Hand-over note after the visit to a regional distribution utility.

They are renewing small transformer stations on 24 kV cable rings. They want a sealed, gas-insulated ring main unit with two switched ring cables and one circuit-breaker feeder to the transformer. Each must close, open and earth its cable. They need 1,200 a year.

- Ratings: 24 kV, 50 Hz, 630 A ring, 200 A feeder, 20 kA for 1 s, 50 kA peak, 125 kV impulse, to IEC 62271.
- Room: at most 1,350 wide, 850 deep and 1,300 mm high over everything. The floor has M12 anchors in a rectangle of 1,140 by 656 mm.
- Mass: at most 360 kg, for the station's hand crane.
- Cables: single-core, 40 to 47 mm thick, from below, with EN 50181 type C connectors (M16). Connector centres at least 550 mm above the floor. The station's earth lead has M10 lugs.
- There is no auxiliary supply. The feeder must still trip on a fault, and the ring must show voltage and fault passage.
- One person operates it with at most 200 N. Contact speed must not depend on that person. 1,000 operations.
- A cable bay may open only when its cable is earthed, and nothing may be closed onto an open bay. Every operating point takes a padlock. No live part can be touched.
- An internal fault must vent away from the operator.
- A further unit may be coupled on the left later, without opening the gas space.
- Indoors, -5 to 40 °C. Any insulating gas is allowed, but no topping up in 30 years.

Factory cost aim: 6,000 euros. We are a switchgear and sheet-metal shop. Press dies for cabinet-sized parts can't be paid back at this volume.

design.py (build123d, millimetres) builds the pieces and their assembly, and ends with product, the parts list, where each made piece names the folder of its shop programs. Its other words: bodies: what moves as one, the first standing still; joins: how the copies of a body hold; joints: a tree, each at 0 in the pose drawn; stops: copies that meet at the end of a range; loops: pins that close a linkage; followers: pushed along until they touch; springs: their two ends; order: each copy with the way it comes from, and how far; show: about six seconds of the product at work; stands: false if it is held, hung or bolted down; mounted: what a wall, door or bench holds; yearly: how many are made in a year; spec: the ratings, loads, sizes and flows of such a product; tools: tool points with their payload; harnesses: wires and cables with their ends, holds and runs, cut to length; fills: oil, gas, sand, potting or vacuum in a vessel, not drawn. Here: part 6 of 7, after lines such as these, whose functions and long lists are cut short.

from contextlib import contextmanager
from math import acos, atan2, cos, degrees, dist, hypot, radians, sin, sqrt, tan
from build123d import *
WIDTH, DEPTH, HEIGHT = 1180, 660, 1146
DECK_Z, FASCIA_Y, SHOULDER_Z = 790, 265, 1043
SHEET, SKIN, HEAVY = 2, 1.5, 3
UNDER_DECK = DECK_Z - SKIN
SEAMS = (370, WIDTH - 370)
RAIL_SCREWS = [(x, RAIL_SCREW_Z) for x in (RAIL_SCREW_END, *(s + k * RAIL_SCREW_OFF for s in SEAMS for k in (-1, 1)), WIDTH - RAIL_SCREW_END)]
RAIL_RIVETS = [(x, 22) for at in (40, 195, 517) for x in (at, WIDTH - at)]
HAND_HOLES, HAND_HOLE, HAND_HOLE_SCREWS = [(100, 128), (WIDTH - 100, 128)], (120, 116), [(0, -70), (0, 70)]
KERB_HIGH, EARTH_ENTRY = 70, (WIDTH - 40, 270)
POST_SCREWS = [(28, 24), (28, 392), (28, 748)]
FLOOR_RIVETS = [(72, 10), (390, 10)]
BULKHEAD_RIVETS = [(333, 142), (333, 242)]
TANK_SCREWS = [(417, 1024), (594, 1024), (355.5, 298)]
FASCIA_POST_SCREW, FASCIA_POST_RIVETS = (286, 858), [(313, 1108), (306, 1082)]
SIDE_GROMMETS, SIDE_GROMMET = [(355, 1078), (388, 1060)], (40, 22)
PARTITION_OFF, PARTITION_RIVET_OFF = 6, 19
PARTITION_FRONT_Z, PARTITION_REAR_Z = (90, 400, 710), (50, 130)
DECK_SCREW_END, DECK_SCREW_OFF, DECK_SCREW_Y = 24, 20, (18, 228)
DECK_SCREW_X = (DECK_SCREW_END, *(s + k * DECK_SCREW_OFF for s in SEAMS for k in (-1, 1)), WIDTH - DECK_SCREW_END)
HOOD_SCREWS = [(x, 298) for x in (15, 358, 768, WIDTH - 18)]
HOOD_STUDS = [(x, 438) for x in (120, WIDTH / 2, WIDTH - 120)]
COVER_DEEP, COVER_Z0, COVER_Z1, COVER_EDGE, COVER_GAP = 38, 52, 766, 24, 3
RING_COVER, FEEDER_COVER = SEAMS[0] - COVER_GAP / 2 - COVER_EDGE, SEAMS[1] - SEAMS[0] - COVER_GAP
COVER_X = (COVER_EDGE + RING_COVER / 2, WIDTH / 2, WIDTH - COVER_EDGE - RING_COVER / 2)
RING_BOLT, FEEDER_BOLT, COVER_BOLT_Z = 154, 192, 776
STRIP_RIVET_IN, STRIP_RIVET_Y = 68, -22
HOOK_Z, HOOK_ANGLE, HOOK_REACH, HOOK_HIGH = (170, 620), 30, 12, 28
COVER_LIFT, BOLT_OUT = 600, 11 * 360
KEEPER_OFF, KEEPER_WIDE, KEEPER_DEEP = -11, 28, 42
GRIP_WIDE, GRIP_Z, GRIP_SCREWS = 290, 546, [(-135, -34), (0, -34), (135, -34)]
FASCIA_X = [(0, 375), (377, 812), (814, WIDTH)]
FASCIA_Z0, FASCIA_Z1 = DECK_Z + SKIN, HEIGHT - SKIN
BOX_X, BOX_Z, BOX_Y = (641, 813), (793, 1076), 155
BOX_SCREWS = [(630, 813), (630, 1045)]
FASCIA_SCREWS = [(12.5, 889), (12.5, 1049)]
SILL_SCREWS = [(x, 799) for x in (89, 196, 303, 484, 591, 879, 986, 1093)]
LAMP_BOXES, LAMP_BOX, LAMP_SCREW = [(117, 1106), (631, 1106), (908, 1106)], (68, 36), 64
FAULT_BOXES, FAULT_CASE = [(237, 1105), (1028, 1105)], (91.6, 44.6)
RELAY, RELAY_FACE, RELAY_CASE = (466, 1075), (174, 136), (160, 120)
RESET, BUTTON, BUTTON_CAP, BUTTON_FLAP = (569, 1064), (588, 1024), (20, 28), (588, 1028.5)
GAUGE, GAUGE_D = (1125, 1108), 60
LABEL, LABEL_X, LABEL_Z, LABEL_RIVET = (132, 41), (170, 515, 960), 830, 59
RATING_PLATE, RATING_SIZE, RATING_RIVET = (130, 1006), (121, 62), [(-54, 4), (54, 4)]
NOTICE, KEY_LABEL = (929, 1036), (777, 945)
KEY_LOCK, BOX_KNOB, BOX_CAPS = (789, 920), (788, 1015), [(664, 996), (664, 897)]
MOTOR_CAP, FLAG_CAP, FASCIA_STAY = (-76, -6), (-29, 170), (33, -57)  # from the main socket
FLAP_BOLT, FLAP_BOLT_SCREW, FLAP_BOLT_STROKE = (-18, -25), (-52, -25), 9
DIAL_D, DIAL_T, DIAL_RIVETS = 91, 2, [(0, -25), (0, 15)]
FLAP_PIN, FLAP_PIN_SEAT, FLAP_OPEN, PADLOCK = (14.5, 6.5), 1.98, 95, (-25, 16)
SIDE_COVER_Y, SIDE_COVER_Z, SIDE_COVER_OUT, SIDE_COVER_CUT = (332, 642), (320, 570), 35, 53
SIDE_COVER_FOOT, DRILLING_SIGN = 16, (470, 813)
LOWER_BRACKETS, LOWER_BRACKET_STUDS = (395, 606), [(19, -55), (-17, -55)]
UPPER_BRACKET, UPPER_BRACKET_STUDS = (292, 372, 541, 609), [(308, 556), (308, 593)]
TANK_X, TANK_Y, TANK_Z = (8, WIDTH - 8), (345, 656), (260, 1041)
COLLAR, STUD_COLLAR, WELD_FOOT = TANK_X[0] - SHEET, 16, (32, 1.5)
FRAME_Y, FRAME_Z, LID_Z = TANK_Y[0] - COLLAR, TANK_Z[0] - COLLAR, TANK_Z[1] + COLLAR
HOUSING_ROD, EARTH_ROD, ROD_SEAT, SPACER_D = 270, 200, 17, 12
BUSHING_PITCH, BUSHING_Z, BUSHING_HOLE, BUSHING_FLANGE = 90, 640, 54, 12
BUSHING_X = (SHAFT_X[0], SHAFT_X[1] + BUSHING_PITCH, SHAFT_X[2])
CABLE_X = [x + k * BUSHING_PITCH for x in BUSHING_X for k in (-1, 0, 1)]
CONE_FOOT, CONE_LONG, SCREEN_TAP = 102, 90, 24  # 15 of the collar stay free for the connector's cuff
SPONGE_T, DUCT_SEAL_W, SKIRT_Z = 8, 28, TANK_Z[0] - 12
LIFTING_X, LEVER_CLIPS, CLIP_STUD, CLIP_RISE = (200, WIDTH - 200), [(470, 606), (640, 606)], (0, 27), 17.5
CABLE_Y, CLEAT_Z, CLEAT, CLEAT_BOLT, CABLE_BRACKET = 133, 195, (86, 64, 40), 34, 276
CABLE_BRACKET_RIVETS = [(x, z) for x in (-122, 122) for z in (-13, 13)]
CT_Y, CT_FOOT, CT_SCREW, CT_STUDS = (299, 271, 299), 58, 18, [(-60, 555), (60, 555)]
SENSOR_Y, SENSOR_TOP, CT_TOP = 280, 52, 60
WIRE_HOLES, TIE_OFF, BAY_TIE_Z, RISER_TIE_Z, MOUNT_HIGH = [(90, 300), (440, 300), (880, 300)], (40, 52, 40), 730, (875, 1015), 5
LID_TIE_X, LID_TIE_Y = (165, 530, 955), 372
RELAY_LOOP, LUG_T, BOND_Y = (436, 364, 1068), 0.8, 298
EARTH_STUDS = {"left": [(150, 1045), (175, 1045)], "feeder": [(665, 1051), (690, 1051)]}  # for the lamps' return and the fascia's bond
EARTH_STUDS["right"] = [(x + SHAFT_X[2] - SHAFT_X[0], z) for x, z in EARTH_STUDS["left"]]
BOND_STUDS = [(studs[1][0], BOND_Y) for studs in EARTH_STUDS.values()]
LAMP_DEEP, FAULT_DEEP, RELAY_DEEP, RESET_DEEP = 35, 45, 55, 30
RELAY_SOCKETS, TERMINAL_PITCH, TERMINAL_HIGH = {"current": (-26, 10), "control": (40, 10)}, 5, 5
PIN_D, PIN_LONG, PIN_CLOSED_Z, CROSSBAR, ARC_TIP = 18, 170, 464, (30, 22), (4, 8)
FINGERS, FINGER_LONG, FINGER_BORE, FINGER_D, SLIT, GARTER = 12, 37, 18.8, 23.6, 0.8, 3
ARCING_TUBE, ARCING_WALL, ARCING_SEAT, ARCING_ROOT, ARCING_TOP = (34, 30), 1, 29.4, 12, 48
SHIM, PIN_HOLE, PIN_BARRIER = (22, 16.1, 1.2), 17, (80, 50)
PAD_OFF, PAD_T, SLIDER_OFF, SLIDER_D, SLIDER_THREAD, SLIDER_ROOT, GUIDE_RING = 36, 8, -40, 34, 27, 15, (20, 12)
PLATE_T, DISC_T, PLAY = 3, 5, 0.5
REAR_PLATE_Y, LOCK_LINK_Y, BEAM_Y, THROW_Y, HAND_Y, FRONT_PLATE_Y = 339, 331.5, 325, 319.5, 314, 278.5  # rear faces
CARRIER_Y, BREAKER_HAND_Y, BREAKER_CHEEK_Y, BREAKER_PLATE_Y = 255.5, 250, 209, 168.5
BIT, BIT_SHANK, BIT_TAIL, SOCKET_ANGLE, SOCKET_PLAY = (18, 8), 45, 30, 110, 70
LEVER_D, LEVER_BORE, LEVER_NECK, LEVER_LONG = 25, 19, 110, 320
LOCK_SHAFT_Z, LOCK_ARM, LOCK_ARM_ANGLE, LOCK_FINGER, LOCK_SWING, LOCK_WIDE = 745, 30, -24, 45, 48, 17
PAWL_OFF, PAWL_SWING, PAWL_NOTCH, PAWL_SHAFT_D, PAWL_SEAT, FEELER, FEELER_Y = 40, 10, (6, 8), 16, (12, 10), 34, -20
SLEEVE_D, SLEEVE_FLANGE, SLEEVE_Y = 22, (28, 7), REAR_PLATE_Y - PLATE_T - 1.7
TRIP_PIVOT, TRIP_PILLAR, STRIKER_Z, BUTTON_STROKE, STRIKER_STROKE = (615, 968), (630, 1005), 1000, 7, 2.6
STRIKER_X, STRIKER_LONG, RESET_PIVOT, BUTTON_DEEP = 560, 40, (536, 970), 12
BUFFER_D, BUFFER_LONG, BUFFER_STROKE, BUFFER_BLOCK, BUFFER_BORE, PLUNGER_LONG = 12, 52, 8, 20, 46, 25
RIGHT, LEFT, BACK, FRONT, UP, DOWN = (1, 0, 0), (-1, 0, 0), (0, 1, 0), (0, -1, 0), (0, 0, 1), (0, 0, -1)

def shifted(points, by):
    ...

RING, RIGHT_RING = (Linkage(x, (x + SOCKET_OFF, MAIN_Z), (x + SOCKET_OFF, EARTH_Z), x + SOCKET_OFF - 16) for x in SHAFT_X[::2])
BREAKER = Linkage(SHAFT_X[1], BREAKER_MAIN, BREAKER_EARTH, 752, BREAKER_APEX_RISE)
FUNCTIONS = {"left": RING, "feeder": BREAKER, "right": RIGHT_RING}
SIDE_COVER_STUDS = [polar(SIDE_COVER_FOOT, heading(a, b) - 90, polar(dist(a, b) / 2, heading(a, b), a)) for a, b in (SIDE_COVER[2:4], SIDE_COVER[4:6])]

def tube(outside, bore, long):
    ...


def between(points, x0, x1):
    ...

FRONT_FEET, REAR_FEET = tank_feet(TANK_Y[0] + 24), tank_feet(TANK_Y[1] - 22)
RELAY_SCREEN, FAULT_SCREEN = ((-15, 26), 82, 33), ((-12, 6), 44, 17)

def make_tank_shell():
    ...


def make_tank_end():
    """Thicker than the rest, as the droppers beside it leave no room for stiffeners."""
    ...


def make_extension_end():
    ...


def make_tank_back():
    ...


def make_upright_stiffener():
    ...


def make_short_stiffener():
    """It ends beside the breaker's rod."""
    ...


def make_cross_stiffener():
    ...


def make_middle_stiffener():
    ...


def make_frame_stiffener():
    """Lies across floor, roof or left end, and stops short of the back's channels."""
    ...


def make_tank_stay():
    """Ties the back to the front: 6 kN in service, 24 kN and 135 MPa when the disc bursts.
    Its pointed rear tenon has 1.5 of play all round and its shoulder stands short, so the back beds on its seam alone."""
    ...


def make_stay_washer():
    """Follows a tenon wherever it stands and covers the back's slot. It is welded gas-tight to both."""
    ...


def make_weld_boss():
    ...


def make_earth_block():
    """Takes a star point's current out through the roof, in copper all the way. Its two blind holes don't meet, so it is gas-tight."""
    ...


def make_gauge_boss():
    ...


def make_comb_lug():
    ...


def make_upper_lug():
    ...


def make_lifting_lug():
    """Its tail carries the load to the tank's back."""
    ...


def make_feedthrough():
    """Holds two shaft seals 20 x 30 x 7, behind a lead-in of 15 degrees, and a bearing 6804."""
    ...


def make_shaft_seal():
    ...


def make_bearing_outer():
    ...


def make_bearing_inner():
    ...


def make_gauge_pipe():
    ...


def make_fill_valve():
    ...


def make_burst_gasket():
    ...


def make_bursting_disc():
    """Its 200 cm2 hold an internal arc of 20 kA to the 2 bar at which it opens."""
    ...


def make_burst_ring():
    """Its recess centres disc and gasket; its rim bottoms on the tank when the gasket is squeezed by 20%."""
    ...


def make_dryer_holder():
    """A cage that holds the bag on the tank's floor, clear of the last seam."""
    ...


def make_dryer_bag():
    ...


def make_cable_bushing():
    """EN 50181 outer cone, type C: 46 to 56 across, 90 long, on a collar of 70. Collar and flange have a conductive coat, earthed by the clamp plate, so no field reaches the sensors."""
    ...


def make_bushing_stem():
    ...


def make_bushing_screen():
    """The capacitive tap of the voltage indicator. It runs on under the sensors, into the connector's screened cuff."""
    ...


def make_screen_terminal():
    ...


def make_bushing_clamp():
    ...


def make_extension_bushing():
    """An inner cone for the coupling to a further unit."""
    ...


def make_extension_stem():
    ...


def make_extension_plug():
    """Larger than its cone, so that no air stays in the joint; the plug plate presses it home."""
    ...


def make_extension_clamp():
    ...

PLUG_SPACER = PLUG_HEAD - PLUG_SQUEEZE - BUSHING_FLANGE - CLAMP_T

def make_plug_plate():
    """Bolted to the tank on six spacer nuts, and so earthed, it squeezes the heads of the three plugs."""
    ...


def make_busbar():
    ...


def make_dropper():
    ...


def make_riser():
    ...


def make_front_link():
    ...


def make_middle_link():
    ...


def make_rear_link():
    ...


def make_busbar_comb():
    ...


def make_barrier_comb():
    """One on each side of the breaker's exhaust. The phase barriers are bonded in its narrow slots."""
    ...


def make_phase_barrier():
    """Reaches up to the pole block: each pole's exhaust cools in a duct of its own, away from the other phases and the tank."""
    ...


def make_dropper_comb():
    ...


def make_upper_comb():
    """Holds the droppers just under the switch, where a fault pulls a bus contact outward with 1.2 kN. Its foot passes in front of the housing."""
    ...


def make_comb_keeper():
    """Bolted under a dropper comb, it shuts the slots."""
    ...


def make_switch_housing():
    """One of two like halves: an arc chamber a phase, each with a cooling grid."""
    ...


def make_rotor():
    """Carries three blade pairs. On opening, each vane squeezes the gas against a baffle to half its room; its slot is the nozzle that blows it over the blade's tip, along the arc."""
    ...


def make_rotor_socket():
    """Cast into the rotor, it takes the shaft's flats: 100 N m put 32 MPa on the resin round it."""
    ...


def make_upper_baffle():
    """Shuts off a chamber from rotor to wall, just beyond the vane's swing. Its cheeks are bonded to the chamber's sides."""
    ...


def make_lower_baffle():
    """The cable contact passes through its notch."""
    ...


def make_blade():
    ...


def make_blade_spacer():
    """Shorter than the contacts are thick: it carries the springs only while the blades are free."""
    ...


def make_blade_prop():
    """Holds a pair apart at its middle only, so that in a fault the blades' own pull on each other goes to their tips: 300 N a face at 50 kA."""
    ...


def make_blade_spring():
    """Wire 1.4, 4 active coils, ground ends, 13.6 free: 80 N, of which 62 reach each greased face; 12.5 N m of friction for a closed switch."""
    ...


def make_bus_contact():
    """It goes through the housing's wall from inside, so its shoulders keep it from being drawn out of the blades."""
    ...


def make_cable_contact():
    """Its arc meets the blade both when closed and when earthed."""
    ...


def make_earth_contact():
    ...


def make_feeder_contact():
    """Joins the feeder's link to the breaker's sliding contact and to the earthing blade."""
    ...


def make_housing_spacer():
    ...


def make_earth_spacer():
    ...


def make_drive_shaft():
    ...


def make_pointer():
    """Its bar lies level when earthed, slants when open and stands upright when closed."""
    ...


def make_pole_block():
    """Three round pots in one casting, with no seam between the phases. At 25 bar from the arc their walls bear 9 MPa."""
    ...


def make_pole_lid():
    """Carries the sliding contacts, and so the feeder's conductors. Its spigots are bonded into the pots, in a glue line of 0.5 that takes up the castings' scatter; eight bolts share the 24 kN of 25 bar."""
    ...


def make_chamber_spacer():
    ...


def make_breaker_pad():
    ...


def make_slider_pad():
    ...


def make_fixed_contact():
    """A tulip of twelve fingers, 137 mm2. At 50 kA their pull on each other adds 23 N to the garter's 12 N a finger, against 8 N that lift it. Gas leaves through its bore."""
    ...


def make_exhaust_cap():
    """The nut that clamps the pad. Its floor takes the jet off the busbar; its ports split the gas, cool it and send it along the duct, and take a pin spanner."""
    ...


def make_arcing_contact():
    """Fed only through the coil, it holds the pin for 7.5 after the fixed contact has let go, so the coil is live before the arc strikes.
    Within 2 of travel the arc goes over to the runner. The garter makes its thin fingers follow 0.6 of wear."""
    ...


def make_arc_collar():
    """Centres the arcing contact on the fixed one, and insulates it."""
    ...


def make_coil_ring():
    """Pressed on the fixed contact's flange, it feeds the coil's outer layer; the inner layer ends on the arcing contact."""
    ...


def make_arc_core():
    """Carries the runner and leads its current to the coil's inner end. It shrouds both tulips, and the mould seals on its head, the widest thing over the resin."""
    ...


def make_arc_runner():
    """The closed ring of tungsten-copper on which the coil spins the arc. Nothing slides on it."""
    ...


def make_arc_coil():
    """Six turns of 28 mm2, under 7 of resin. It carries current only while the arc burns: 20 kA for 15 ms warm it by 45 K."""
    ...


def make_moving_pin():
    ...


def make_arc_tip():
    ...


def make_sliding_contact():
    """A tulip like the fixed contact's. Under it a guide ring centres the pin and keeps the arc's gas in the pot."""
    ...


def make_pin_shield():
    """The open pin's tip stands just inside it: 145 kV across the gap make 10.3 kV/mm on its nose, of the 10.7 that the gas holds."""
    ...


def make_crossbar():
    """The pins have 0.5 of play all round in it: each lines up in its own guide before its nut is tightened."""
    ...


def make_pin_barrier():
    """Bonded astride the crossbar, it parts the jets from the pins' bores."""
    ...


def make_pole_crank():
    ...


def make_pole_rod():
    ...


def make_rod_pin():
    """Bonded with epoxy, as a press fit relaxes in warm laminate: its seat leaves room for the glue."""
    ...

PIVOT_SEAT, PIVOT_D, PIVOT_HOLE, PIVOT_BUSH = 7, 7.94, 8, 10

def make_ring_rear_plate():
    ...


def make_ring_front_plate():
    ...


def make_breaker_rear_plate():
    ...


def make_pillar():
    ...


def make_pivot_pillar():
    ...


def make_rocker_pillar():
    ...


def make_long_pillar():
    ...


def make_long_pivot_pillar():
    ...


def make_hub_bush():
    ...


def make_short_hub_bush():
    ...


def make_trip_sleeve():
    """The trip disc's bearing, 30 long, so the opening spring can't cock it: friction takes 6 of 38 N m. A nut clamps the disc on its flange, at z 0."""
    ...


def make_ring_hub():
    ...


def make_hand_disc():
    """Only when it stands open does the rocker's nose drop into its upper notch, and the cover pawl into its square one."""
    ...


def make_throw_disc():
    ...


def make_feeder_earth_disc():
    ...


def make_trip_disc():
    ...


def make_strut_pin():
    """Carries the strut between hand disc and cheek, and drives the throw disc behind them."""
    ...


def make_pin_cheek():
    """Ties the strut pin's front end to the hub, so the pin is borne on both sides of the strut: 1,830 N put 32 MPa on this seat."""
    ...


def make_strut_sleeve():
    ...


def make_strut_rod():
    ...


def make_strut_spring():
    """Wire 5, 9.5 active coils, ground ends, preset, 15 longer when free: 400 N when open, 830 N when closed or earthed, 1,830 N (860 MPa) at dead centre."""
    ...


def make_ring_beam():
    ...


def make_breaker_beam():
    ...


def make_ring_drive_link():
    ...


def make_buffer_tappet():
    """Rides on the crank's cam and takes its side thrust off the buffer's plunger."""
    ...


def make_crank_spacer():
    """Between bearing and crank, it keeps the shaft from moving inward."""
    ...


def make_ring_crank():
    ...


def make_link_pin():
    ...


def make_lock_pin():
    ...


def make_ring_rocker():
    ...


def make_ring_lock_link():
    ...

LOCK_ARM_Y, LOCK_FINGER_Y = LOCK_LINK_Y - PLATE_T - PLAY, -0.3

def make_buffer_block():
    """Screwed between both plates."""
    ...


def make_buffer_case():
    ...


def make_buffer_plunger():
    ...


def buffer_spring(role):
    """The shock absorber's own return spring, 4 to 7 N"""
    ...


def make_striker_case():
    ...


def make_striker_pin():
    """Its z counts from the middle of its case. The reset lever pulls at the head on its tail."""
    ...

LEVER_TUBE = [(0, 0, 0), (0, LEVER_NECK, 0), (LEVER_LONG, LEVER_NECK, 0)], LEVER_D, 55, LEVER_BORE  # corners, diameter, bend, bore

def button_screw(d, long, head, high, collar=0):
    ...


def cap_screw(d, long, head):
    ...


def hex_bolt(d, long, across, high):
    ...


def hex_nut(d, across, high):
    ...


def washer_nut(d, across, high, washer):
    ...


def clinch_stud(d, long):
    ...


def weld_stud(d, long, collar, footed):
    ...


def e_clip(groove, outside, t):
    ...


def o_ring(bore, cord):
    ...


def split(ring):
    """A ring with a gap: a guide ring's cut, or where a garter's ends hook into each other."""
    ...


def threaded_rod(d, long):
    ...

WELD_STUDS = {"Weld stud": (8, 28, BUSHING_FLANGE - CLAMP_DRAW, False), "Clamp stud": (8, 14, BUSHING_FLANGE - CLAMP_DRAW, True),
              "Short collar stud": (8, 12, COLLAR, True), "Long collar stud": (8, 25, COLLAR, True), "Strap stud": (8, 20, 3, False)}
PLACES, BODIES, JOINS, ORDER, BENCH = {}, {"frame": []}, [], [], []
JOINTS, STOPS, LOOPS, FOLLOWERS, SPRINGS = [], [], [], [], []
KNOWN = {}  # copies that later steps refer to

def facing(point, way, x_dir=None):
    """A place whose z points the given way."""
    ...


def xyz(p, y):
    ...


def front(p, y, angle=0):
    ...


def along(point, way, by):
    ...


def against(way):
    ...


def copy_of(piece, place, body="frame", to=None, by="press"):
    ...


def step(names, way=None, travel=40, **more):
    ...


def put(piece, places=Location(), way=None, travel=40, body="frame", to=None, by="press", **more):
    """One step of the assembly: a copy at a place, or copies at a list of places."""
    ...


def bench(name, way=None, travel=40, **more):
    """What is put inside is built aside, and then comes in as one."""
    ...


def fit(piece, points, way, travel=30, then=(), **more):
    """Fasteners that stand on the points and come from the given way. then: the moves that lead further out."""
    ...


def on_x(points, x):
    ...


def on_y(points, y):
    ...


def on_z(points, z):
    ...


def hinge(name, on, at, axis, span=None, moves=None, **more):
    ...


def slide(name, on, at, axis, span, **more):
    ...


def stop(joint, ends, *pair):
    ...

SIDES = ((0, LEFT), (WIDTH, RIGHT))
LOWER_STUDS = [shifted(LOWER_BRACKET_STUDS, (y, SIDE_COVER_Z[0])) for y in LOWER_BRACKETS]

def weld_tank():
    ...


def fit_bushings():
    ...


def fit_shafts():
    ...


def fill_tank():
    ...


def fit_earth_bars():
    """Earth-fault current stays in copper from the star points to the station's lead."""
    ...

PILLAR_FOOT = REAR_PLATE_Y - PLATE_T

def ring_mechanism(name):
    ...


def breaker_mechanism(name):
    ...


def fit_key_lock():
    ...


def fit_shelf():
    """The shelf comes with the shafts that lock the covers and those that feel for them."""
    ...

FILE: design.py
def front_plate(name):
    """It follows the shelf, whose pawl has to pass."""
    m = FUNCTIONS[name]
    kind, y = ("Breaker", BREAKER_PLATE_Y) if m is BREAKER else ("Ring", FRONT_PLATE_Y)
    with bench(f"{name} front plate", FRONT):
        plate = put(f"{kind} front plate", front(m.main, y))
        if m is RING:
            put("Fascia stay", front(m.at(*FASCIA_STAY), y), BACK, to=plate)
    fit("Screw M6x12", on_y(KNOWN[f"{name} pillars"], y - PLATE_T), FRONT)
    put("Pointer", front(m.shaft, FASCIA_Y + 9), FRONT, 20, f"{name} shaft", KNOWN[f"{name} shaft"])


# ---------------------------------------------------------------- cabinet
def mirrored(points, x):
    return [(abs(x - p[0]), *p[1:]) for p in points]


def build_frame():
    wall_y = TANK_Y[0] - SHEET
    with bench("bulkhead", DOWN):
        put("Duct seal", Pos(0, 0, FRAME_Z + (COLLAR - SPONGE_T) / 2), UP, to=put("Bulkhead"), by="glue")
        for k, x in enumerate(BUSHING_X, 1):
            y = CABLE_Y + CLEAT[1] / 2
            with bench(f"cable bracket {k}", FRONT):
                bracket = put("Cable bracket", Pos(x, y, CLEAT_Z))
                cables = [x + i * BUSHING_PITCH for i in (-1, 0, 1)]
                bolts = [(at + side * CLEAT_BOLT, CLEAT_Z) for at in cables for side in (-1, 1)]
                fit("Clinch nut M6", on_y(bolts, y + SHEET), BACK, to=bracket)
                put("Cable cleat", [Pos(at, CABLE_Y, CLEAT_Z) for at in cables], FRONT)
                fit("Cleat bolt", on_y(bolts, y - CLEAT[1]), FRONT, 80)
            fit("Rivet 4x4", on_y(shifted(CABLE_BRACKET_RIVETS, (x, CLEAT_Z)), TANK_Y[0]), BACK)
    hand_hole_screws = [p for hole in HAND_HOLES for p in shifted(HAND_HOLE_SCREWS, hole)]
    with bench("rear panel", DOWN):
        panel = put("Rear panel")
        fit("Clinch nut M6", on_y(hand_hole_screws, DEPTH - 2 * SHEET), FRONT, to=panel)
    fit("Nut M8", on_z(FRONT_FEET + REAR_FEET, FRAME_Z - SHEET), DOWN)
    with bench("floor plate", DOWN):
        plate = put("Floor plate")
        fit("Cable grommet", [(x, CABLE_Y, 0) for x in CABLE_X], UP, to=plate)
        fit("Earth grommet", on_z([EARTH_ENTRY], 0), UP, to=plate)
    put("Partition", [Pos(x + PARTITION_OFF, 0, 0) for x in SEAMS], FRONT, 350)
    fit("Partition rivet", [(x + PARTITION_RIVET_OFF, wall_y - SKIN, z) for x in SEAMS for z in PARTITION_REAR_Z], FRONT)
    bolts = [(x + side * reach, COVER_BOLT_Z) for x, reach in zip(COVER_X, (RING_BOLT, FEEDER_BOLT, RING_BOLT)) for side in (-1, 1)]

    def post_nuts(post, x):
        fit("Clinch nut M6", on_y(between(RAIL_SCREWS + bolts, x - 50, x + 50), SHEET), BACK, to=post)
        fit("Clinch nut M6", between([(at, DECK_SCREW_Y[0], UNDER_DECK - SHEET) for at in DECK_SCREW_X], x - 50, x + 50), DOWN, to=post)

    for hand, x in zip(("Left", "Right"), SEAMS):
        with bench(f"{hand} middle post".lower(), FRONT):
            post_nuts(put(f"{hand} middle post", Pos(x, 0, 0)), x)
        fit("Partition rivet", [(x + PARTITION_RIVET_OFF, 0, z) for z in PARTITION_FRONT_Z], FRONT)
    for hand, wall, (x, out) in zip(("Left", "Right"), ("Extension end-1", "Tank end-1"), SIDES):
        inward, inner = against(out), abs(x - 2 * SHEET)
        put("Side seal", Pos(abs(x - SHEET - COLLAR / 2), 0, 0), out, to=wall, by="glue")
        with bench(f"{hand} side".lower(), out, 80):
            put(f"{hand} panel", Pos(x, 0, 0))
            with bench(f"{hand} post".lower(), inward):
                post = put(f"{hand} post", Pos(x, 0, 0))
                post_nuts(post, x)
                fit("Clinch nut M6", on_x(POST_SCREWS, inner), inward, to=post)
            with bench(f"{hand} fascia post".lower(), inward):
                post = put(f"{hand} fascia post", Pos(x, 0, 0))
                fit("Clinch nut M6", on_y(mirrored(FASCIA_SCREWS, x), FASCIA_Y + SKIN + SHEET), BACK, to=post)
                fit("Clinch nut M6", on_x([FASCIA_POST_SCREW], inner), inward, to=post)
            fit("Panel screw", on_x([*POST_SCREWS, FASCIA_POST_SCREW], x), out)
            fit("Rivet 4x4", on_x(FASCIA_POST_RIVETS, x), out)
            fit("Side grommet", on_x(SIDE_GROMMETS, x), out)
        fit("Screw M5x8", on_x(TANK_SCREWS[:2], x), out)
        fit("Black screw M5x8", on_x(TANK_SCREWS[2:], x), out)
        fit("Rivet 4x4", on_x(FLOOR_RIVETS + BULKHEAD_RIVETS, x), out)
    put("Floor rail", way=FRONT)
    fit("Panel screw", on_y(RAIL_SCREWS, -HEAVY), FRONT)
    fit("Rivet 4x5", on_y(RAIL_RIVETS, -HEAVY), FRONT)
    put("Floor rail", Pos(0, DEPTH - 2 * SHEET, 0), DOWN, 50)
    fit("Bolt M6x16", [xyz(p, DEPTH - SHEET * (0 < k < 5)) for k, p in enumerate(RAIL_SCREWS)], BACK)
    fit("Nut M6", on_y(RAIL_SCREWS, DEPTH - 2 * SHEET - HEAVY), FRONT, 90, [(0, 0, -60)])
    fit("Hand hole cover", on_y(HAND_HOLES, DEPTH - SHEET), BACK)
    fit("Panel screw", on_y(hand_hole_screws, DEPTH), BACK)


def fit_side_cover():
    put("Lower bracket", [Pos(0, y, SIDE_COVER_Z[0]) for y in LOWER_BRACKETS], LEFT)
    put("Upper bracket", way=LEFT)
    fit("Drilling sign", on_x([DRILLING_SIGN], 0), LEFT, to="Left panel-1", by="glue")
    put("Bolt M8x12", [facing(p, RIGHT) for p in on_x(UPPER_BRACKET_STUDS, SHEET)], path=[(13, 0, 0), (0, -200, 0), (150, 0, 0)])
    fit("Nut M8", on_x(UPPER_BRACKET_STUDS + sum(LOWER_STUDS, []), -HEAVY), LEFT)
    fit("Thick washer", on_x(SIDE_COVER_STUDS[:1], 0), LEFT)
    with bench("side cover", LEFT):
        cover = put("Side cover")
        fit("Clinch nut M6", [(-18, y, SIDE_COVER_Z[0] + SHEET) for y in LOWER_BRACKETS], UP, to=cover)
        put("Warning sign", facing((-SIDE_COVER_OUT, sum(SIDE_COVER_Y) / 2, 399), LEFT, FRONT), LEFT, to=cover, by="glue")
    fit("Nut M8", on_x(SIDE_COVER_STUDS, -HEAVY - SHEET), LEFT)
    fit("Bolt M6x12", [(-18, y, SIDE_COVER_Z[0] - HEAVY) for y in LOWER_BRACKETS], DOWN, 20)


def fit_sensors():
    for k, x in enumerate(CABLE_X, 1):
        if not SEAMS[0] < x < SEAMS[1]:
            put("Fault sensor", front((x, BUSHING_Z), SENSOR_Y), FRONT, 150, to=f"Cable bushing-{k}", by="clamp")
    put("Transformer shelf", Pos(BUSHING_X[1], 0, 0), FRONT)
    fit("Nut M8", on_y(shifted(CT_STUDS, (BUSHING_X[1], 0)), FRAME_Y - HEAVY), FRONT)
    for k in (0, 2, 1):
        x = CABLE_X[3 + k]
        put("Current transformer", front((x, BUSHING_Z), CT_Y[k]), FRONT, 170)
        fit("Bolt M6x12", [(x + side * CT_SCREW, CT_Y[k], BUSHING_Z - CT_FOOT - HEAVY) for side in (-1, 1)], DOWN)


def fit_deck():
    for piece, x0, x1 in zip(("Left deck", "Feeder deck", "Right deck"), (0, *SEAMS), (*SEAMS, WIDTH)):
        with bench(piece.lower(), FRONT, 280):
            plate = put(piece)
            fit("Clinch nut M4", on_y(between(SILL_SCREWS, x0, x1), FASCIA_Y + 2 * SKIN), BACK, to=plate)
    for name, m in FUNCTIONS.items():
        put("Lock finger", front(m.lock_shaft, LOCK_FINGER_Y), FRONT, body=f"{name} lock shaft")
        put("Screw M4x8", front(m.lock_shaft, LOCK_FINGER_Y - DISC_T), FRONT, body=f"{name} lock shaft")
        KNOWN[f"{name} feeler"] = put("Cover feeler", front(m.pawl_shaft, FEELER_Y), FRONT, body=f"{name} pawl")
        put("Screw M4x8", front(m.pawl_shaft, FEELER_Y - DISC_T), FRONT, body=f"{name} pawl")


def fit_flap(body, centre, y, under, holder="Hasp"):
    """A dial or plate, and on it a hasp with its flap."""
    pin = (centre[0], y - DIAL_T - FLAP_PIN[1], centre[1] + FLAP_PIN[0])
    dial = put(under, front(centre, y), FRONT)
    hasp = put(holder, front(centre, y - DIAL_T), FRONT)
    fit("Rivet 3x5", on_y(shifted(DIAL_RIVETS, centre), y - DIAL_T - SKIN), FRONT)
    flap = put("Flap", front(centre, y - DIAL_T), FRONT, body=body)
    put("Flap pin", facing(along(pin, RIGHT, 22.5), LEFT), LEFT, 50, body, flap)
    hinge(body, "frame", pin, LEFT, [0, FLAP_OPEN], holds_by="hand", **({"after": {"flap bolt": FLAP_BOLT_STROKE}} if body == "left main flap" else {}))
    stop(body, [0], flap, dial)
    stop(body, [FLAP_OPEN], flap, hasp)


def fit_sockets(name, y):
    m = FUNCTIONS[name]
    for role, centre, piece in (("main", m.main, "Dial"), ("earth", m.earth, "Feeder earth dial" if m is BREAKER else "Ring earth dial")):
        fit_flap(f"{name} {role} flap", centre, y, piece)


def fit_fascia():
    step([copy_of("Gauge", front(GAUGE, FASCIA_Y), to="Gauge pipe-1", by="crimp"), copy_of("Gauge face", front(GAUGE, FASCIA_Y - 4))], FRONT)  # by the ferrule of a compression fitting
    for k, (name, m) in enumerate(FUNCTIONS.items()):
        with bench(f"{name} fascia", FRONT, 200):
            panel = put(f"{name.title()} fascia")
            fit("Clinch nut M6", on_z(between(HOOD_SCREWS, *FASCIA_X[k]), FASCIA_Z1 - SKIN), DOWN, to=panel)
            KNOWN[f"{name} bond stud"] = put("Earth stud", facing((*BOND_STUDS[k], FASCIA_Z1), DOWN), UP, to=panel)
            put("Voltage indicator", front(LAMP_BOXES[k], FASCIA_Y), BACK, 60)
            fit("Screw M4x8", on_y(shifted([(-LAMP_SCREW, 0), (LAMP_SCREW, 0)], LAMP_BOXES[k]), FASCIA_Y), FRONT)
            put("Circuit label", front((LABEL_X[k], LABEL_Z), FASCIA_Y), FRONT)
            fit("Rivet 3x3", [(LABEL_X[k] + side * LABEL_RIVET, FASCIA_Y - SKIN, LABEL_Z) for side in (-1, 1)], FRONT)
            if m is BREAKER:
                fit("Clinch nut M6", on_y(BOX_SCREWS, FASCIA_Y + SKIN), BACK, to=panel)
                fit_flap("trip flap", BUTTON_FLAP, FASCIA_Y, "Button plate", "Button hasp")  # before the relay, which shuts off the way of its pin
                put("Relay", front(RELAY, FASCIA_Y), FRONT, 70, to=panel, by="snap")
                put("Relay screen", front(shifted(RELAY_SCREEN[:1], RELAY)[0], FASCIA_Y - 10), FRONT)
                put("Reset button", front(RESET, FASCIA_Y), FRONT, to=panel, by="snap")  # by its own ring nut
                put("Reset key", front(RESET, FASCIA_Y - 1), FRONT)
                continue
            fit_sockets(name, FASCIA_Y)
            put("Fault indicator", front(FAULT_BOXES[k // 2], FASCIA_Y), FRONT, 60, to=panel, by="snap")
            put("Fault screen", front(shifted(FAULT_SCREEN[:1], FAULT_BOXES[k // 2])[0], FASCIA_Y - 7), FRONT)
            put("Small cap", front(m.at(*FLAG_CAP), FASCIA_Y), FRONT, to=panel, by="snap")
            if m is RING:
                put("Rating plate", front(RATING_PLATE, FASCIA_Y), FRONT)
                fit("Rivet 3x3", on_y(shifted(RATING_RIVET, RATING_PLATE), FASCIA_Y - SKIN), FRONT)
                place = front(m.at(*FLAP_BOLT), FASCIA_Y - DIAL_T)
                step([copy_of("Flap bolt case", place), copy_of("Flap bolt", place, "flap bolt")], LEFT, 10)
                fit("Screw M4x8", on_y([m.at(*FLAP_BOLT_SCREW)], FASCIA_Y + SKIN), BACK)
                slide("flap bolt", "frame", xyz(m.at(*FLAP_BOLT), FASCIA_Y - DIAL_T - PADLOCK[1]), LEFT, [0, FLAP_BOLT_STROKE], holds_by=["Flap bolt case-1", "Flap bolt-1"])
            else:
                put("Notice plate", front(NOTICE, FASCIA_Y), FRONT, to=panel, by="glue")
            put("Motor cap", front(m.at(*MOTOR_CAP), FASCIA_Y), FRONT, to=panel, by="snap")
    fit("Panel screw", [(x, DECK_SCREW_Y[1], DECK_Z) for x in DECK_SCREW_X], UP, 12)
    fit("Screw M4x8", on_y(SILL_SCREWS, FASCIA_Y), FRONT)
    fit("Panel screw", on_y([*FASCIA_SCREWS, *mirrored(FASCIA_SCREWS, WIDTH), RING.at(*FASCIA_STAY)], FASCIA_Y), FRONT)
    with bench("breaker box", FRONT, 140):
        box = put("Breaker box")
        fit_sockets("feeder", BOX_Y)
        fit_key_lock()
        fit("Lock cap", on_y(BOX_CAPS, BOX_Y), FRONT, to=box, by="snap")
        put("Tall cap", front(BOX_KNOB, BOX_Y), FRONT, to=box, by="snap")
        put("Key label", front(KEY_LABEL, BOX_Y), FRONT, to=box, by="glue")
    fit("Panel screw", on_y(BOX_SCREWS, FASCIA_Y - SKIN), FRONT)
    fit("Panel screw", [(x, DECK_SCREW_Y[0], DECK_Z) for x in DECK_SCREW_X], UP)
    bond_fascias()
    put("Hood", way=UP)
    fit("Panel screw", on_z(HOOD_SCREWS, HEIGHT), UP)
    fit("Nut M8", on_z(HOOD_STUDS, LID_Z + SKIN), UP)


def stow_lever():
    """The operating lever lies in two clips behind the hood"""
    clips = put("Lever clip", [Pos(*p, LID_Z) for p in LEVER_CLIPS], UP)
    fit("Nut M8", on_z(shifted(LEVER_CLIPS, CLIP_STUD), LID_Z + 3), UP)
    end = (LEVER_CLIPS[0][0] - 110, LEVER_CLIPS[0][1] - LEVER_NECK, LID_Z + CLIP_RISE)
    with bench("operating lever", UP):
        handle = put("Lever tube", Pos(*end))
        put("Lever bit", facing(end, FRONT), FRONT)
        fit("Lever pin", [Vector(end) + Vector(0, BIT_TAIL / 2, -12)], UP, to=handle)
        put("Lever plug", facing(Vector(end) + Vector(LEVER_TUBE[0][-1]), RIGHT), RIGHT, to=handle)
    JOINS.extend([handle, clip, "snap"] for clip in clips)


def hang_covers():
    """A cover comes off up its slanted hooks, once its two bolts are out and its function is earthed."""
    lift = (0, -sin(radians(HOOK_ANGLE)), cos(radians(HOOK_ANGLE)))
    for (name, m), x in zip(FUNCTIONS.items(), COVER_X):
        kind, wide, reach = ("Feeder", FEEDER_COVER, FEEDER_BOLT) if m is BREAKER else ("Ring", RING_COVER, RING_BOLT)
        body, grips = f"{name} cover", shifted(GRIP_SCREWS, (x, GRIP_Z))
        tops = [(x + side * (wide / 2 - STRIP_RIVET_IN), STRIP_RIVET_Y) for side in (-1, 1)]
        with bench(body, lift, 80):
            cover = put(f"{kind} cover", Pos(x, 0, 0), body=body)
            put("Keeper", Pos(m.lock_shaft[0] + KEEPER_OFF, SHEET - COVER_DEEP, LOCK_SHAFT_Z - LOCK_FINGER - LOCK_WIDE / 2 - 1), BACK, body=body, to=cover, by="weld")  # spot welds
            with bench(f"{name} grip", FRONT):
                grip = put("Grip", Pos(x, -COVER_DEEP, GRIP_Z), body=body)
                fit("Grip nut", on_y(grips, -COVER_DEEP - SHEET), FRONT, 3, body=body, to=grip)
            fit("Panel screw", on_y(grips, SHEET - COVER_DEEP), BACK, body=body)
            strip = put(f"{kind} cover strip", Pos(x, 0, 0), BACK, body=body)
            fit("Rivet 4x4", on_z(tops, COVER_Z1), UP, body=body)  # before the powder coat, so that metal meets metal
        bolts = {f"{body} bolt {k}": (x + side * reach, -SHEET, COVER_BOLT_Z) for k, side in ((1, -1), (2, 1))}
        slide(body, "frame", (x, 0, HOOK_Z[1]), lift, [0, COVER_LIFT], comes_out=True, holds_by="hand", after=dict.fromkeys(bolts, BOLT_OUT) | {f"{name} earth throw": 0})
        FOLLOWERS.append({"joint": f"{name} pawl", "between": [KNOWN[f"{name} feeler"], strip], "toward": 1})
        for bolt, point in bolts.items():
            fit("Panel screw", [point], FRONT, body=bolt)
            JOINTS.append({"name": bolt, "type": "screw", "on": "frame", "moves": bolt, "at": point, "axis": FRONT, "pitch": 1, "range": [0, BOLT_OUT], "comes_out": True})


# ---------------------------------------------------------------- wiring
# Supplies: the 24 kV 630 A network through the nine bushings. There is no auxiliary supply.
# Each bushing's screen feeds one lamp of a voltage indicator (under 100 V, 0.2 mA); the return is the earthed rear plate.
# Each ring function's three sensors feed its fault indicator. The feeder's transformers (200/1 A) feed and power the relay; their star point is earthed.
# The relay fires the striker (12 V, 0.2 A for 25 ms) and reads the reset button.
# A green-yellow lead bonds each fascia to the rear plate behind it.
HARNESSES, PHASE_COLOURS = [], ("brown", "black", "grey")
TAPS = [(x, TANK_Y[0] - SCREEN_TAP, BUSHING_Z + 36) for x in CABLE_X]


def end(on, by, at, out, row=RIGHT, **more):
    return {"on": on, "by": by, "at": at, "out": out, "row": row, **more}


def tie(point, face, way, bundle=12):
    """A tie on a mount that sticks on the tank."""
    mount = put("Tie mount", facing(point, face, way), face, TANK_Y[0] + 20, to="Tank shell-1", by="glue")
    return {"tie": mount, "at": along(point, face, MOUNT_HIGH + bundle / 2), "along": way}


def earth_lug(name, k):
    return end(KNOWN[f"{name} earth studs"][k], "ring M4", xyz(EARTH_STUDS[name][k], PILLAR_FOOT), UP, FRONT)


def bond_fascias():
    """Each fascia carries instruments, so it has its own lead to the mechanism's earthed plate."""
    underside = FASCIA_Z1 - SKIN
    for name, p in zip(FUNCTIONS, BOND_STUDS):
        ends = {"fascia": end(KNOWN[f"{name} bond stud"], "ring M4", (*p, underside), BACK, DOWN), "plate": earth_lug(name, 1)}
        HARNESSES.append({"name": f"{name.title()} bond", "after": f"@{name} fascia", "ends": ends, "holds": {}, "runs": [["fascia", BOND_LENGTH, "plate"]],
                          "wires": [["PE", "fascia.1", "plate.1", "2.5 mm2 green-yellow"]]})
    fit("Earth nut", on_z(BOND_STUDS, underside - LUG_T), DOWN, 10, [(0, 25, 0), (0, 0, 40)])
    fit("Earth nut", [xyz(studs[1], PILLAR_FOOT - LUG_T) for studs in EARTH_STUDS.values()], FRONT, 10, [(0, 0, 120)])


def harness(k, name):
    (hole_x, hole_y), is_feeder, panel = WIRE_HOLES[k], name == "feeder", {"after": f"@{name} fascia", "fitted_in_place": True}
    plug = lambda on, by, p, deep: end(on, f"pluggable {by}", xyz(p, FASCIA_Y + deep), BACK, **panel)
    fixed = lambda on, p, deep: end(on, "ferrule", xyz(p, FASCIA_Y + deep + TERMINAL_HIGH), BACK, pitch=TERMINAL_PITCH, after=panel["after"])
    ends = {"lamps": fixed(f"Voltage indicator-{k + 1}", LAMP_BOXES[k], LAMP_DEEP), "earth": earth_lug(name, 0)}
    relay = {socket: shifted([p], RELAY)[0] for socket, p in RELAY_SOCKETS.items()}
    ends["current"] = fixed("Relay-1", relay["current"], RELAY_DEEP) if is_feeder else plug(f"Fault indicator-{k // 2 + 1}", "3.81 6", FAULT_BOXES[k // 2], FAULT_DEEP)
    holds = {hold: tie((hole_x, TANK_Y[0], z), FRONT, UP) for hold, z in zip(("low", "high"), RISER_TIE_Z)}
    holds["fork"] = {"at": (hole_x, hole_y, UNDER_DECK - 20), "along": UP}
    holds["lid"] = tie((LID_TIE_X[k], LID_TIE_Y, TANK_Z[1]), UP, RIGHT, 6 if is_feeder else 12)
    over_edge, (near, far) = (hole_x, TANK_Y[0] - 8, TANK_Z[1] + 10), ("current", "lamps") if is_feeder else ("lamps", "current")
    runs = [{"via": ["fork", (hole_x, hole_y, UNDER_DECK + 6), "low"], "cover": "braid"}, ["low", "high"], ["high", over_edge, *[RELAY_LOOP] * is_feeder, near],
            ["high", over_edge, (hole_x + 30, LID_TIE_Y - 8, TANK_Z[1] + 18), "lid"], ["lid", far], ["lid" if is_feeder else "lamps", "earth"]]
    wires, cables, last = [["PE", "lamps.4", "earth.1", "0.75 mm2 green-yellow"]], [], "fork"
    lead = {"kind": "2x0.75 cable", "d": 5.6} if is_feeder else {"kind": "2x0.25 cable", "d": 4.2}
    for i, colour in enumerate(PHASE_COLOURS, 1):
        x, tap, coil = CABLE_X[3 * k + i - 1], f"tap{i}", f"coil{i}"
        ends[tap] = end(f"Screen terminal-{3 * k + i}", "ring M4", TAPS[3 * k + i - 1], LEFT if x > hole_x else RIGHT, UP)
        sensor, y, top = (f"Current transformer-{(1, 3, 2)[i - 1]}", CT_Y[i - 1], CT_TOP) if is_feeder else (f"Fault sensor-{3 * k // 2 + i}", SENSOR_Y, SENSOR_TOP)
        ends[coil] = end(sensor, "lead", (x, y, BUSHING_Z + top), UP, pitch=4)
        if x - TIE_OFF[k] > hole_x:
            holds[f"bay{i}"] = tie((x - TIE_OFF[k], TANK_Y[0], BAY_TIE_Z), FRONT, RIGHT)
            runs.append([f"bay{i}", last])
            last = f"bay{i}"
        runs += [[tap, last], [coil, last]]
        wires.append([f"{name} U{i}", f"{tap}.1", f"lamps.{i}", f"0.5 mm2 {colour}"])
        cores = [[f"{name} I{i}", "1", str(2 * i - 1), "brown", 1], [f"{name} N{i}", "2", str(2 * i), "white", 1]]
        cables.append(lead | {"from": coil, "to": "current", "cores": cores})
    if is_feeder:
        wires.append(["PE", "current.7", "earth.1", "0.75 mm2 green-yellow"])
        ends["control"] = plug("Relay-1", "5.08 4", relay["control"], RELAY_DEEP)
        ends["striker"] = end("Striker case-1", "lead", (STRIKER_X - 20, HAND_Y + 14, STRIKER_Z), LEFT, UP, pitch=4)
        ends["reset"] = end("Reset button-1", "spade 2.8", xyz(RESET, FASCIA_Y + RESET_DEEP), BACK, pitch=8, after=panel["after"])
        trip = {"name": "Trip", "ends": {e: ends.pop(e) for e in ("control", "striker", "reset")}, "holds": {}, "runs": [["control", "striker"], ["control", "reset"]],
                "wires": [[f"{e} {pin}", f"control.{2 * n + pin}", f"{e}.{pin}", f"{size} mm2 {colour}", amps]
                          for n, (e, size, amps) in enumerate((("striker", 0.75, 0.2), ("reset", 0.5, 0.2))) for pin, colour in ((1, "red"), (2, "blue"))]}
        HARNESSES.append(trip)
    HARNESSES.append({"name": name.title(), "ends": ends, "holds": holds, "runs": runs, "wires": wires, "cables": cables})


BOND_LENGTH, RING_LENGTHS = 120, [120, 145, 115, 135, 125, 80, 110, 85, 74, 75, 95, 95, 75, 95]
CUT_LENGTHS = {"Left": RING_LENGTHS, "Feeder": [120, 145, 165, 150, 150, 165, 100, 80, 86, 95, 80, 110, 95, 80, 87], "Trip": [115, 95], "Right": RING_LENGTHS}


def wire_up():
    for loom in HARNESSES:
        loom["after"] = ORDER[-1]["put"][-1]
        for run, length in zip(loom["runs"], CUT_LENGTHS[loom["name"]], strict=True):
            (run["via"] if "via" in run else run).insert(1, length)
    fit("Earth nut", [xyz(studs[0], PILLAR_FOOT - LUG_T) for studs in EARTH_STUDS.values()], FRONT, 10, [(0, 0, 120)])
    fit("Screw M4x8", [along(p, UP, LUG_T) for p in TAPS], UP, 36, [(0, -350, 0)])


weld_tank()
fit_bushings()
fit_shafts()
fill_tank()
fit_earth_bars()
ring_mechanism("left")
breaker_mechanism("feeder")
ring_mechanism("right")
for bay, function in enumerate(FUNCTIONS):
    harness(bay, function)
fit_shelf()
for function in FUNCTIONS:
    front_plate(function)
fit_sensors()
build_frame()
fit_side_cover()
wire_up()
fit_deck()
fit_fascia()
stow_lever()
hang_covers()


def copies(piece, part):
    return [place * part for place in PLACES[piece]]


def on_all(joint, value):
    return {f"{name} {joint}": value for name in FUNCTIONS}


def cover_bolts(turn):
    return on_all("cover bolt 1", turn) | on_all("cover bolt 2", turn)


def in_turn(*moves):
    pose = {joint: 0 for move, _ in moves for joint in move}
    return [{"move": (pose := pose | move), "seconds": seconds} for move, seconds in moves]


if __name__ == "__main__":
    assembly = Compound(children=[
        *copies("Tank shell", make_tank_shell()),  # Tank shell
        *copies("Extension end", make_extension_end()),  # Extension end
        *copies("Tank end", make_tank_end()),  # Tank end
        *copies("Upright stiffener", make_upright_stiffener()),  # Upright stiffener
        *copies("Cross stiffener", make_cross_stiffener()),  # Cross stiffener
        *copies("Middle stiffener", make_middle_stiffener()),  # Middle stiffener
        *copies("Frame stiffener", make_frame_stiffener()),  # Frame stiffener
        *copies("Short stiffener", make_short_stiffener()),  # Short stiffener
        *copies("Tank stay", make_tank_stay()),  # Tank stay
        *copies("Stay washer", make_stay_washer()),  # Stay washer
        *copies("Feedthrough", make_feedthrough()),  # Feedthrough
        *copies("Earth block", make_earth_block()),  # Earth block
        *copies("Weld boss", make_weld_boss()),  # Weld boss
        *copies("Comb lug", make_comb_lug()),  # Comb lug
        *copies("Upper lug", make_upper_lug()),  # Upper lug
        *copies("Short collar stud", weld_stud(*WELD_STUDS["Short collar stud"])),  # Short collar stud
        *copies("Lifting lug", make_lifting_lug()),  # Lifting lug
        *copies("Gauge boss", make_gauge_boss()),  # Gauge boss
        *copies("Gauge pipe", make_gauge_pipe()),  # Gauge pipe
        *copies("Fill valve", make_fill_valve()),  # Fill valve
        *copies("Clamp stud", weld_stud(*WELD_STUDS["Clamp stud"])),  # Clamp stud
        *copies("Long collar stud", weld_stud(*WELD_STUDS["Long collar stud"])),  # Long collar stud
        *copies("Weld stud", weld_stud(*WELD_STUDS["Weld stud"])),  # Weld stud
        *copies("Strap stud", weld_stud(*WELD_STUDS["Strap stud"])),  # Strap stud
        *copies("Weld nut", tube(12, 5, COLLAR)),  # Weld nut
        *copies("Bushing stem", make_bushing_stem()),  # Bushing stem
        *copies("Bushing screen", make_bushing_screen()),  # Bushing screen
        *copies("Screen terminal", make_screen_terminal()),  # Screen terminal
        *copies("Cable bushing", make_cable_bushing()),  # Cable bushing
        *copies("Bushing seal", o_ring(62, 4)),  # Bushing seal
        *copies("Bushing clamp", make_bushing_clamp()),  # Bushing clamp
        *copies("Nut M8", hex_nut(8, 13, 6.8)),  # Nut M8
        *copies("Extension stem", make_extension_stem()),  # Extension stem
        *copies("Extension bushing", make_extension_bushing()),  # Extension bushing
        *copies("Extension plug", make_extension_plug()),  # Extension plug
        *copies("Extension clamp", make_extension_clamp()),  # Extension clamp
        *copies("Spacer nut", hex_nut(8, 13, PLUG_SPACER)),  # Spacer nut
        *copies("Plug plate", make_plug_plate()),  # Plug plate
        *copies("Burst gasket", make_burst_gasket()),  # Burst gasket
        *copies("Bursting disc", make_bursting_disc()),  # Bursting disc
        *copies("Burst ring", make_burst_ring()),  # Burst ring
        *copies("Drive shaft", make_drive_shaft()),  # Drive shaft
        *copies("Shaft seal", make_shaft_seal()),  # Shaft seal
        *copies("Bearing outer", make_bearing_outer()),  # Bearing outer
        *copies("Bearing inner", make_bearing_inner()),  # Bearing inner
        *copies("Rotor", make_rotor()),  # Rotor
        *copies("Rotor socket", make_rotor_socket()),  # Rotor socket
        *copies("Blade", make_blade()),  # Blade
        *copies("Blade prop", make_blade_prop()),  # Blade prop
        *copies("Blade spacer", make_blade_spacer()),  # Blade spacer
        *copies("Blade bolt", cap_screw(5, 35, 8.5)),  # Blade bolt
        *copies("Blade spring", make_blade_spring()),  # Blade spring
        *copies("Blade nut", hex_nut(5, 8, 6.2)),  # Blade nut
        *copies("Cable contact", make_cable_contact()),  # Cable contact
        *copies("Earth contact", make_earth_contact()),  # Earth contact
        *copies("Switch housing", make_switch_housing()),  # Switch housing
        *copies("Lower baffle", make_lower_baffle()),  # Lower baffle

        *copies("Upper baffle", make_upper_baffle()),  # Upper baffle
        *copies("Polyamide screw", hex_bolt(6, 16, 10, 4)),  # Polyamide screw
        *copies("Polyamide nut", hex_nut(6, 10, 5.2)),  # Polyamide nut
        *copies("Bus contact", make_bus_contact()),  # Bus contact
        *copies("Housing spacer", make_housing_spacer()),  # Housing spacer
        *copies("Earth spacer", make_earth_spacer()),  # Earth spacer
        *copies("Housing rod", threaded_rod(8, HOUSING_ROD)),  # Housing rod
        *copies("Earth rod", threaded_rod(8, EARTH_ROD)),  # Earth rod
        *copies("Feeder contact", make_feeder_contact()),  # Feeder contact
        *copies("Fixed contact", make_fixed_contact()),  # Fixed contact
        *copies("Arc core", make_arc_core()),  # Arc core
        *copies("Arc runner", make_arc_runner()),  # Arc runner
        *copies("Arc coil", make_arc_coil()),  # Arc coil
        *copies("Arc collar", make_arc_collar()),  # Arc collar
        *copies("Coil ring", make_coil_ring()),  # Coil ring
        *copies("Arcing contact", make_arcing_contact()),  # Arcing contact
        *copies("Garter spring", split(o_ring(FINGER_D - 2, GARTER))),  # Garter spring
        *copies("Arcing garter", split(o_ring(ARCING_SEAT, GARTER))),  # Arcing garter
        *copies("Pole block", make_pole_block()),  # Pole block
        *copies("Pole lid", make_pole_lid()),  # Pole lid
        *copies("Guide ring", split(tube(GUIDE_RING[0], PIN_D + 0.06, GUIDE_RING[1]))),  # Guide ring
        *copies("Lid bolt", hex_bolt(8, 45, 13, 5.3)),  # Lid bolt
        *copies("Slider pad", make_slider_pad()),  # Slider pad
        *copies("Slider nut", hex_nut(SLIDER_THREAD, 32, 6)),  # Slider nut
        *copies("Breaker pad", make_breaker_pad()),  # Breaker pad
        *copies("Exhaust cap", make_exhaust_cap()),  # Exhaust cap
        *copies("Moving pin", make_moving_pin()),  # Moving pin
        *copies("Arc tip", make_arc_tip()),  # Arc tip
        *copies("Sliding contact", make_sliding_contact()),  # Sliding contact
        *copies("Pin shield", make_pin_shield()),  # Pin shield
        *copies("Crossbar", make_crossbar()),  # Crossbar
        *copies("Pin barrier", make_pin_barrier()),  # Pin barrier
        *copies("Pin shim", tube(*SHIM)),  # Pin shim
        *copies("Pin nut", hex_nut(16, 24, 8)),  # Pin nut
        *copies("Conical washer", tube(18, 8.4, 2)),  # Conical washer
        *copies("Bolt M8x30", hex_bolt(8, 30, 13, 5.3)),  # Bolt M8x30
        *copies("Pole crank", make_pole_crank()),  # Pole crank
        *copies("Pole rod", make_pole_rod()),  # Pole rod
        *copies("Rod pin", make_rod_pin()),  # Rod pin
        *copies("Chamber spacer", make_chamber_spacer()),  # Chamber spacer
        *copies("Chamber rod", threaded_rod(8, HOUSING_ROD)),  # Chamber rod
        *copies("Chamber nut", hex_nut(8, 13, 8)),  # Chamber nut
        *copies("Front link", make_front_link()),  # Front link
        *copies("Bolt M8x20", hex_bolt(8, 20, 13, 5.3)),  # Bolt M8x20
        *copies("Middle link", make_middle_link()),  # Middle link
        *copies("Rear link", make_rear_link()),  # Rear link
        *copies("Dropper", make_dropper()),  # Dropper
        *copies("Busbar", make_busbar()),  # Busbar
        *copies("Riser", make_riser()),  # Riser
        *copies("Busbar comb", make_busbar_comb()),  # Busbar comb
        *copies("Barrier comb", make_barrier_comb()),  # Barrier comb
        *copies("Phase barrier", make_phase_barrier()),  # Phase barrier
        *copies("Bolt M6x16", hex_bolt(6, 16, 10, 4)),  # Bolt M6x16
        *copies("Dropper comb", make_dropper_comb()),  # Dropper comb
        *copies("Upper comb", make_upper_comb()),  # Upper comb
        *copies("Comb keeper", make_comb_keeper()),  # Comb keeper
        *copies("Comb bolt", hex_bolt(8, 25, 13, 5.3)),  # Comb bolt
        *copies("Dryer bag", make_dryer_bag()),  # Dryer bag
        *copies("Dryer holder", make_dryer_holder()),  # Dryer holder
        *copies("Tank back", make_tank_back()),  # Tank back
        *copies("Ring rear plate", make_ring_rear_plate()),  # Ring rear plate
        *copies("Hub bush", make_hub_bush()),  # Hub bush
        *copies("Short hub bush", make_short_hub_bush()),  # Short hub bush
        *copies("Earth stud", clinch_stud(4, 10)),  # Earth stud
        *copies("Earth nut", washer_nut(4, 7, 4, 8.5)),  # Earth nut
        *copies("Pillar", make_pillar()),  # Pillar
        *copies("Pivot pillar", make_pivot_pillar()),  # Pivot pillar
        *copies("Rocker pillar", make_rocker_pillar()),  # Rocker pillar
        *copies("Screw M6x12", button_screw(6, 12, 10.5, 3.3)),  # Screw M6x12
        *copies("Ring beam", make_ring_beam()),  # Ring beam
        *copies("Link bush", tube(PIVOT_BUSH + 0.04, PIVOT_HOLE, DISC_T)),  # Link bush
        *copies("Throw disc", make_throw_disc()),  # Throw disc
        *copies("Feeder earth disc", make_feeder_earth_disc()),  # Feeder earth disc
        *copies("Link pin", make_link_pin()),  # Link pin
        *copies("Ring drive link", make_ring_drive_link()),  # Ring drive link
        *copies("Ring crank", make_ring_crank()),  # Ring crank
        *copies("Lock pin", make_lock_pin()),  # Lock pin
        *copies("Ring lock link", make_ring_lock_link()),  # Ring lock link
        *copies("Clip 6", e_clip(6, 12, 0.7)),  # Clip 6
        *copies("Crank spacer", make_crank_spacer()),  # Crank spacer
        *copies("Flange nut", washer_nut(12, 18, 12, 26)),  # Flange nut
        *copies("Ring rocker", make_ring_rocker()),  # Ring rocker
        *copies("Clip 8", e_clip(8, 16, 1)),  # Clip 8
        *copies("Ring hub", make_ring_hub()),  # Ring hub
        *copies("Hand disc", make_hand_disc()),  # Hand disc
        *copies("Strut pin", make_strut_pin()),  # Strut pin
        *copies("Pin cheek", make_pin_cheek()),  # Pin cheek
        *copies("Strut sleeve", make_strut_sleeve()),  # Strut sleeve
        *copies("Strut spring", make_strut_spring()),  # Strut spring
        *copies("Strut rod", make_strut_rod()),  # Strut rod
        *copies("Ring front plate", make_ring_front_plate()),  # Ring front plate
        *copies("Fascia stay", tube(8.7, 6, 12)),  # Fascia stay
        *copies("Pointer", make_pointer()),  # Pointer
        *copies("Breaker rear plate", make_breaker_rear_plate()),  # Breaker rear plate
        *copies("Long pillar", make_long_pillar()),  # Long pillar
        *copies("Long pivot pillar", make_long_pivot_pillar()),  # Long pivot pillar
        *copies("Striker case", make_striker_case()),  # Striker case
        *copies("Striker pin", make_striker_pin()),  # Striker pin
        *copies("Screw M4x8", button_screw(4, 8, 7.6, 2.2)),  # Screw M4x8
        *copies("Buffer block", make_buffer_block()),  # Buffer block
        *copies("Buffer case", make_buffer_case()),  # Buffer case
        *copies("Buffer plunger", make_buffer_plunger()),  # Buffer plunger
        *copies("End buffer spring", buffer_spring("end")),  # End buffer spring
        *copies("Open buffer spring", buffer_spring("open")),  # Open buffer spring
        *copies("Buffer nut", hex_nut(BUFFER_D, 16, 4)),  # Buffer nut
        *copies("Buffer tappet", make_buffer_tappet()),  # Buffer tappet
        *copies("Breaker beam", make_breaker_beam()),  # Breaker beam
        *copies("Trip disc", make_trip_disc()),  # Trip disc
        *copies("Trip sleeve", make_trip_sleeve()),  # Trip sleeve
        *copies("Sleeve nut", hex_nut(SLEEVE_D, 30, 7)),  # Sleeve nut
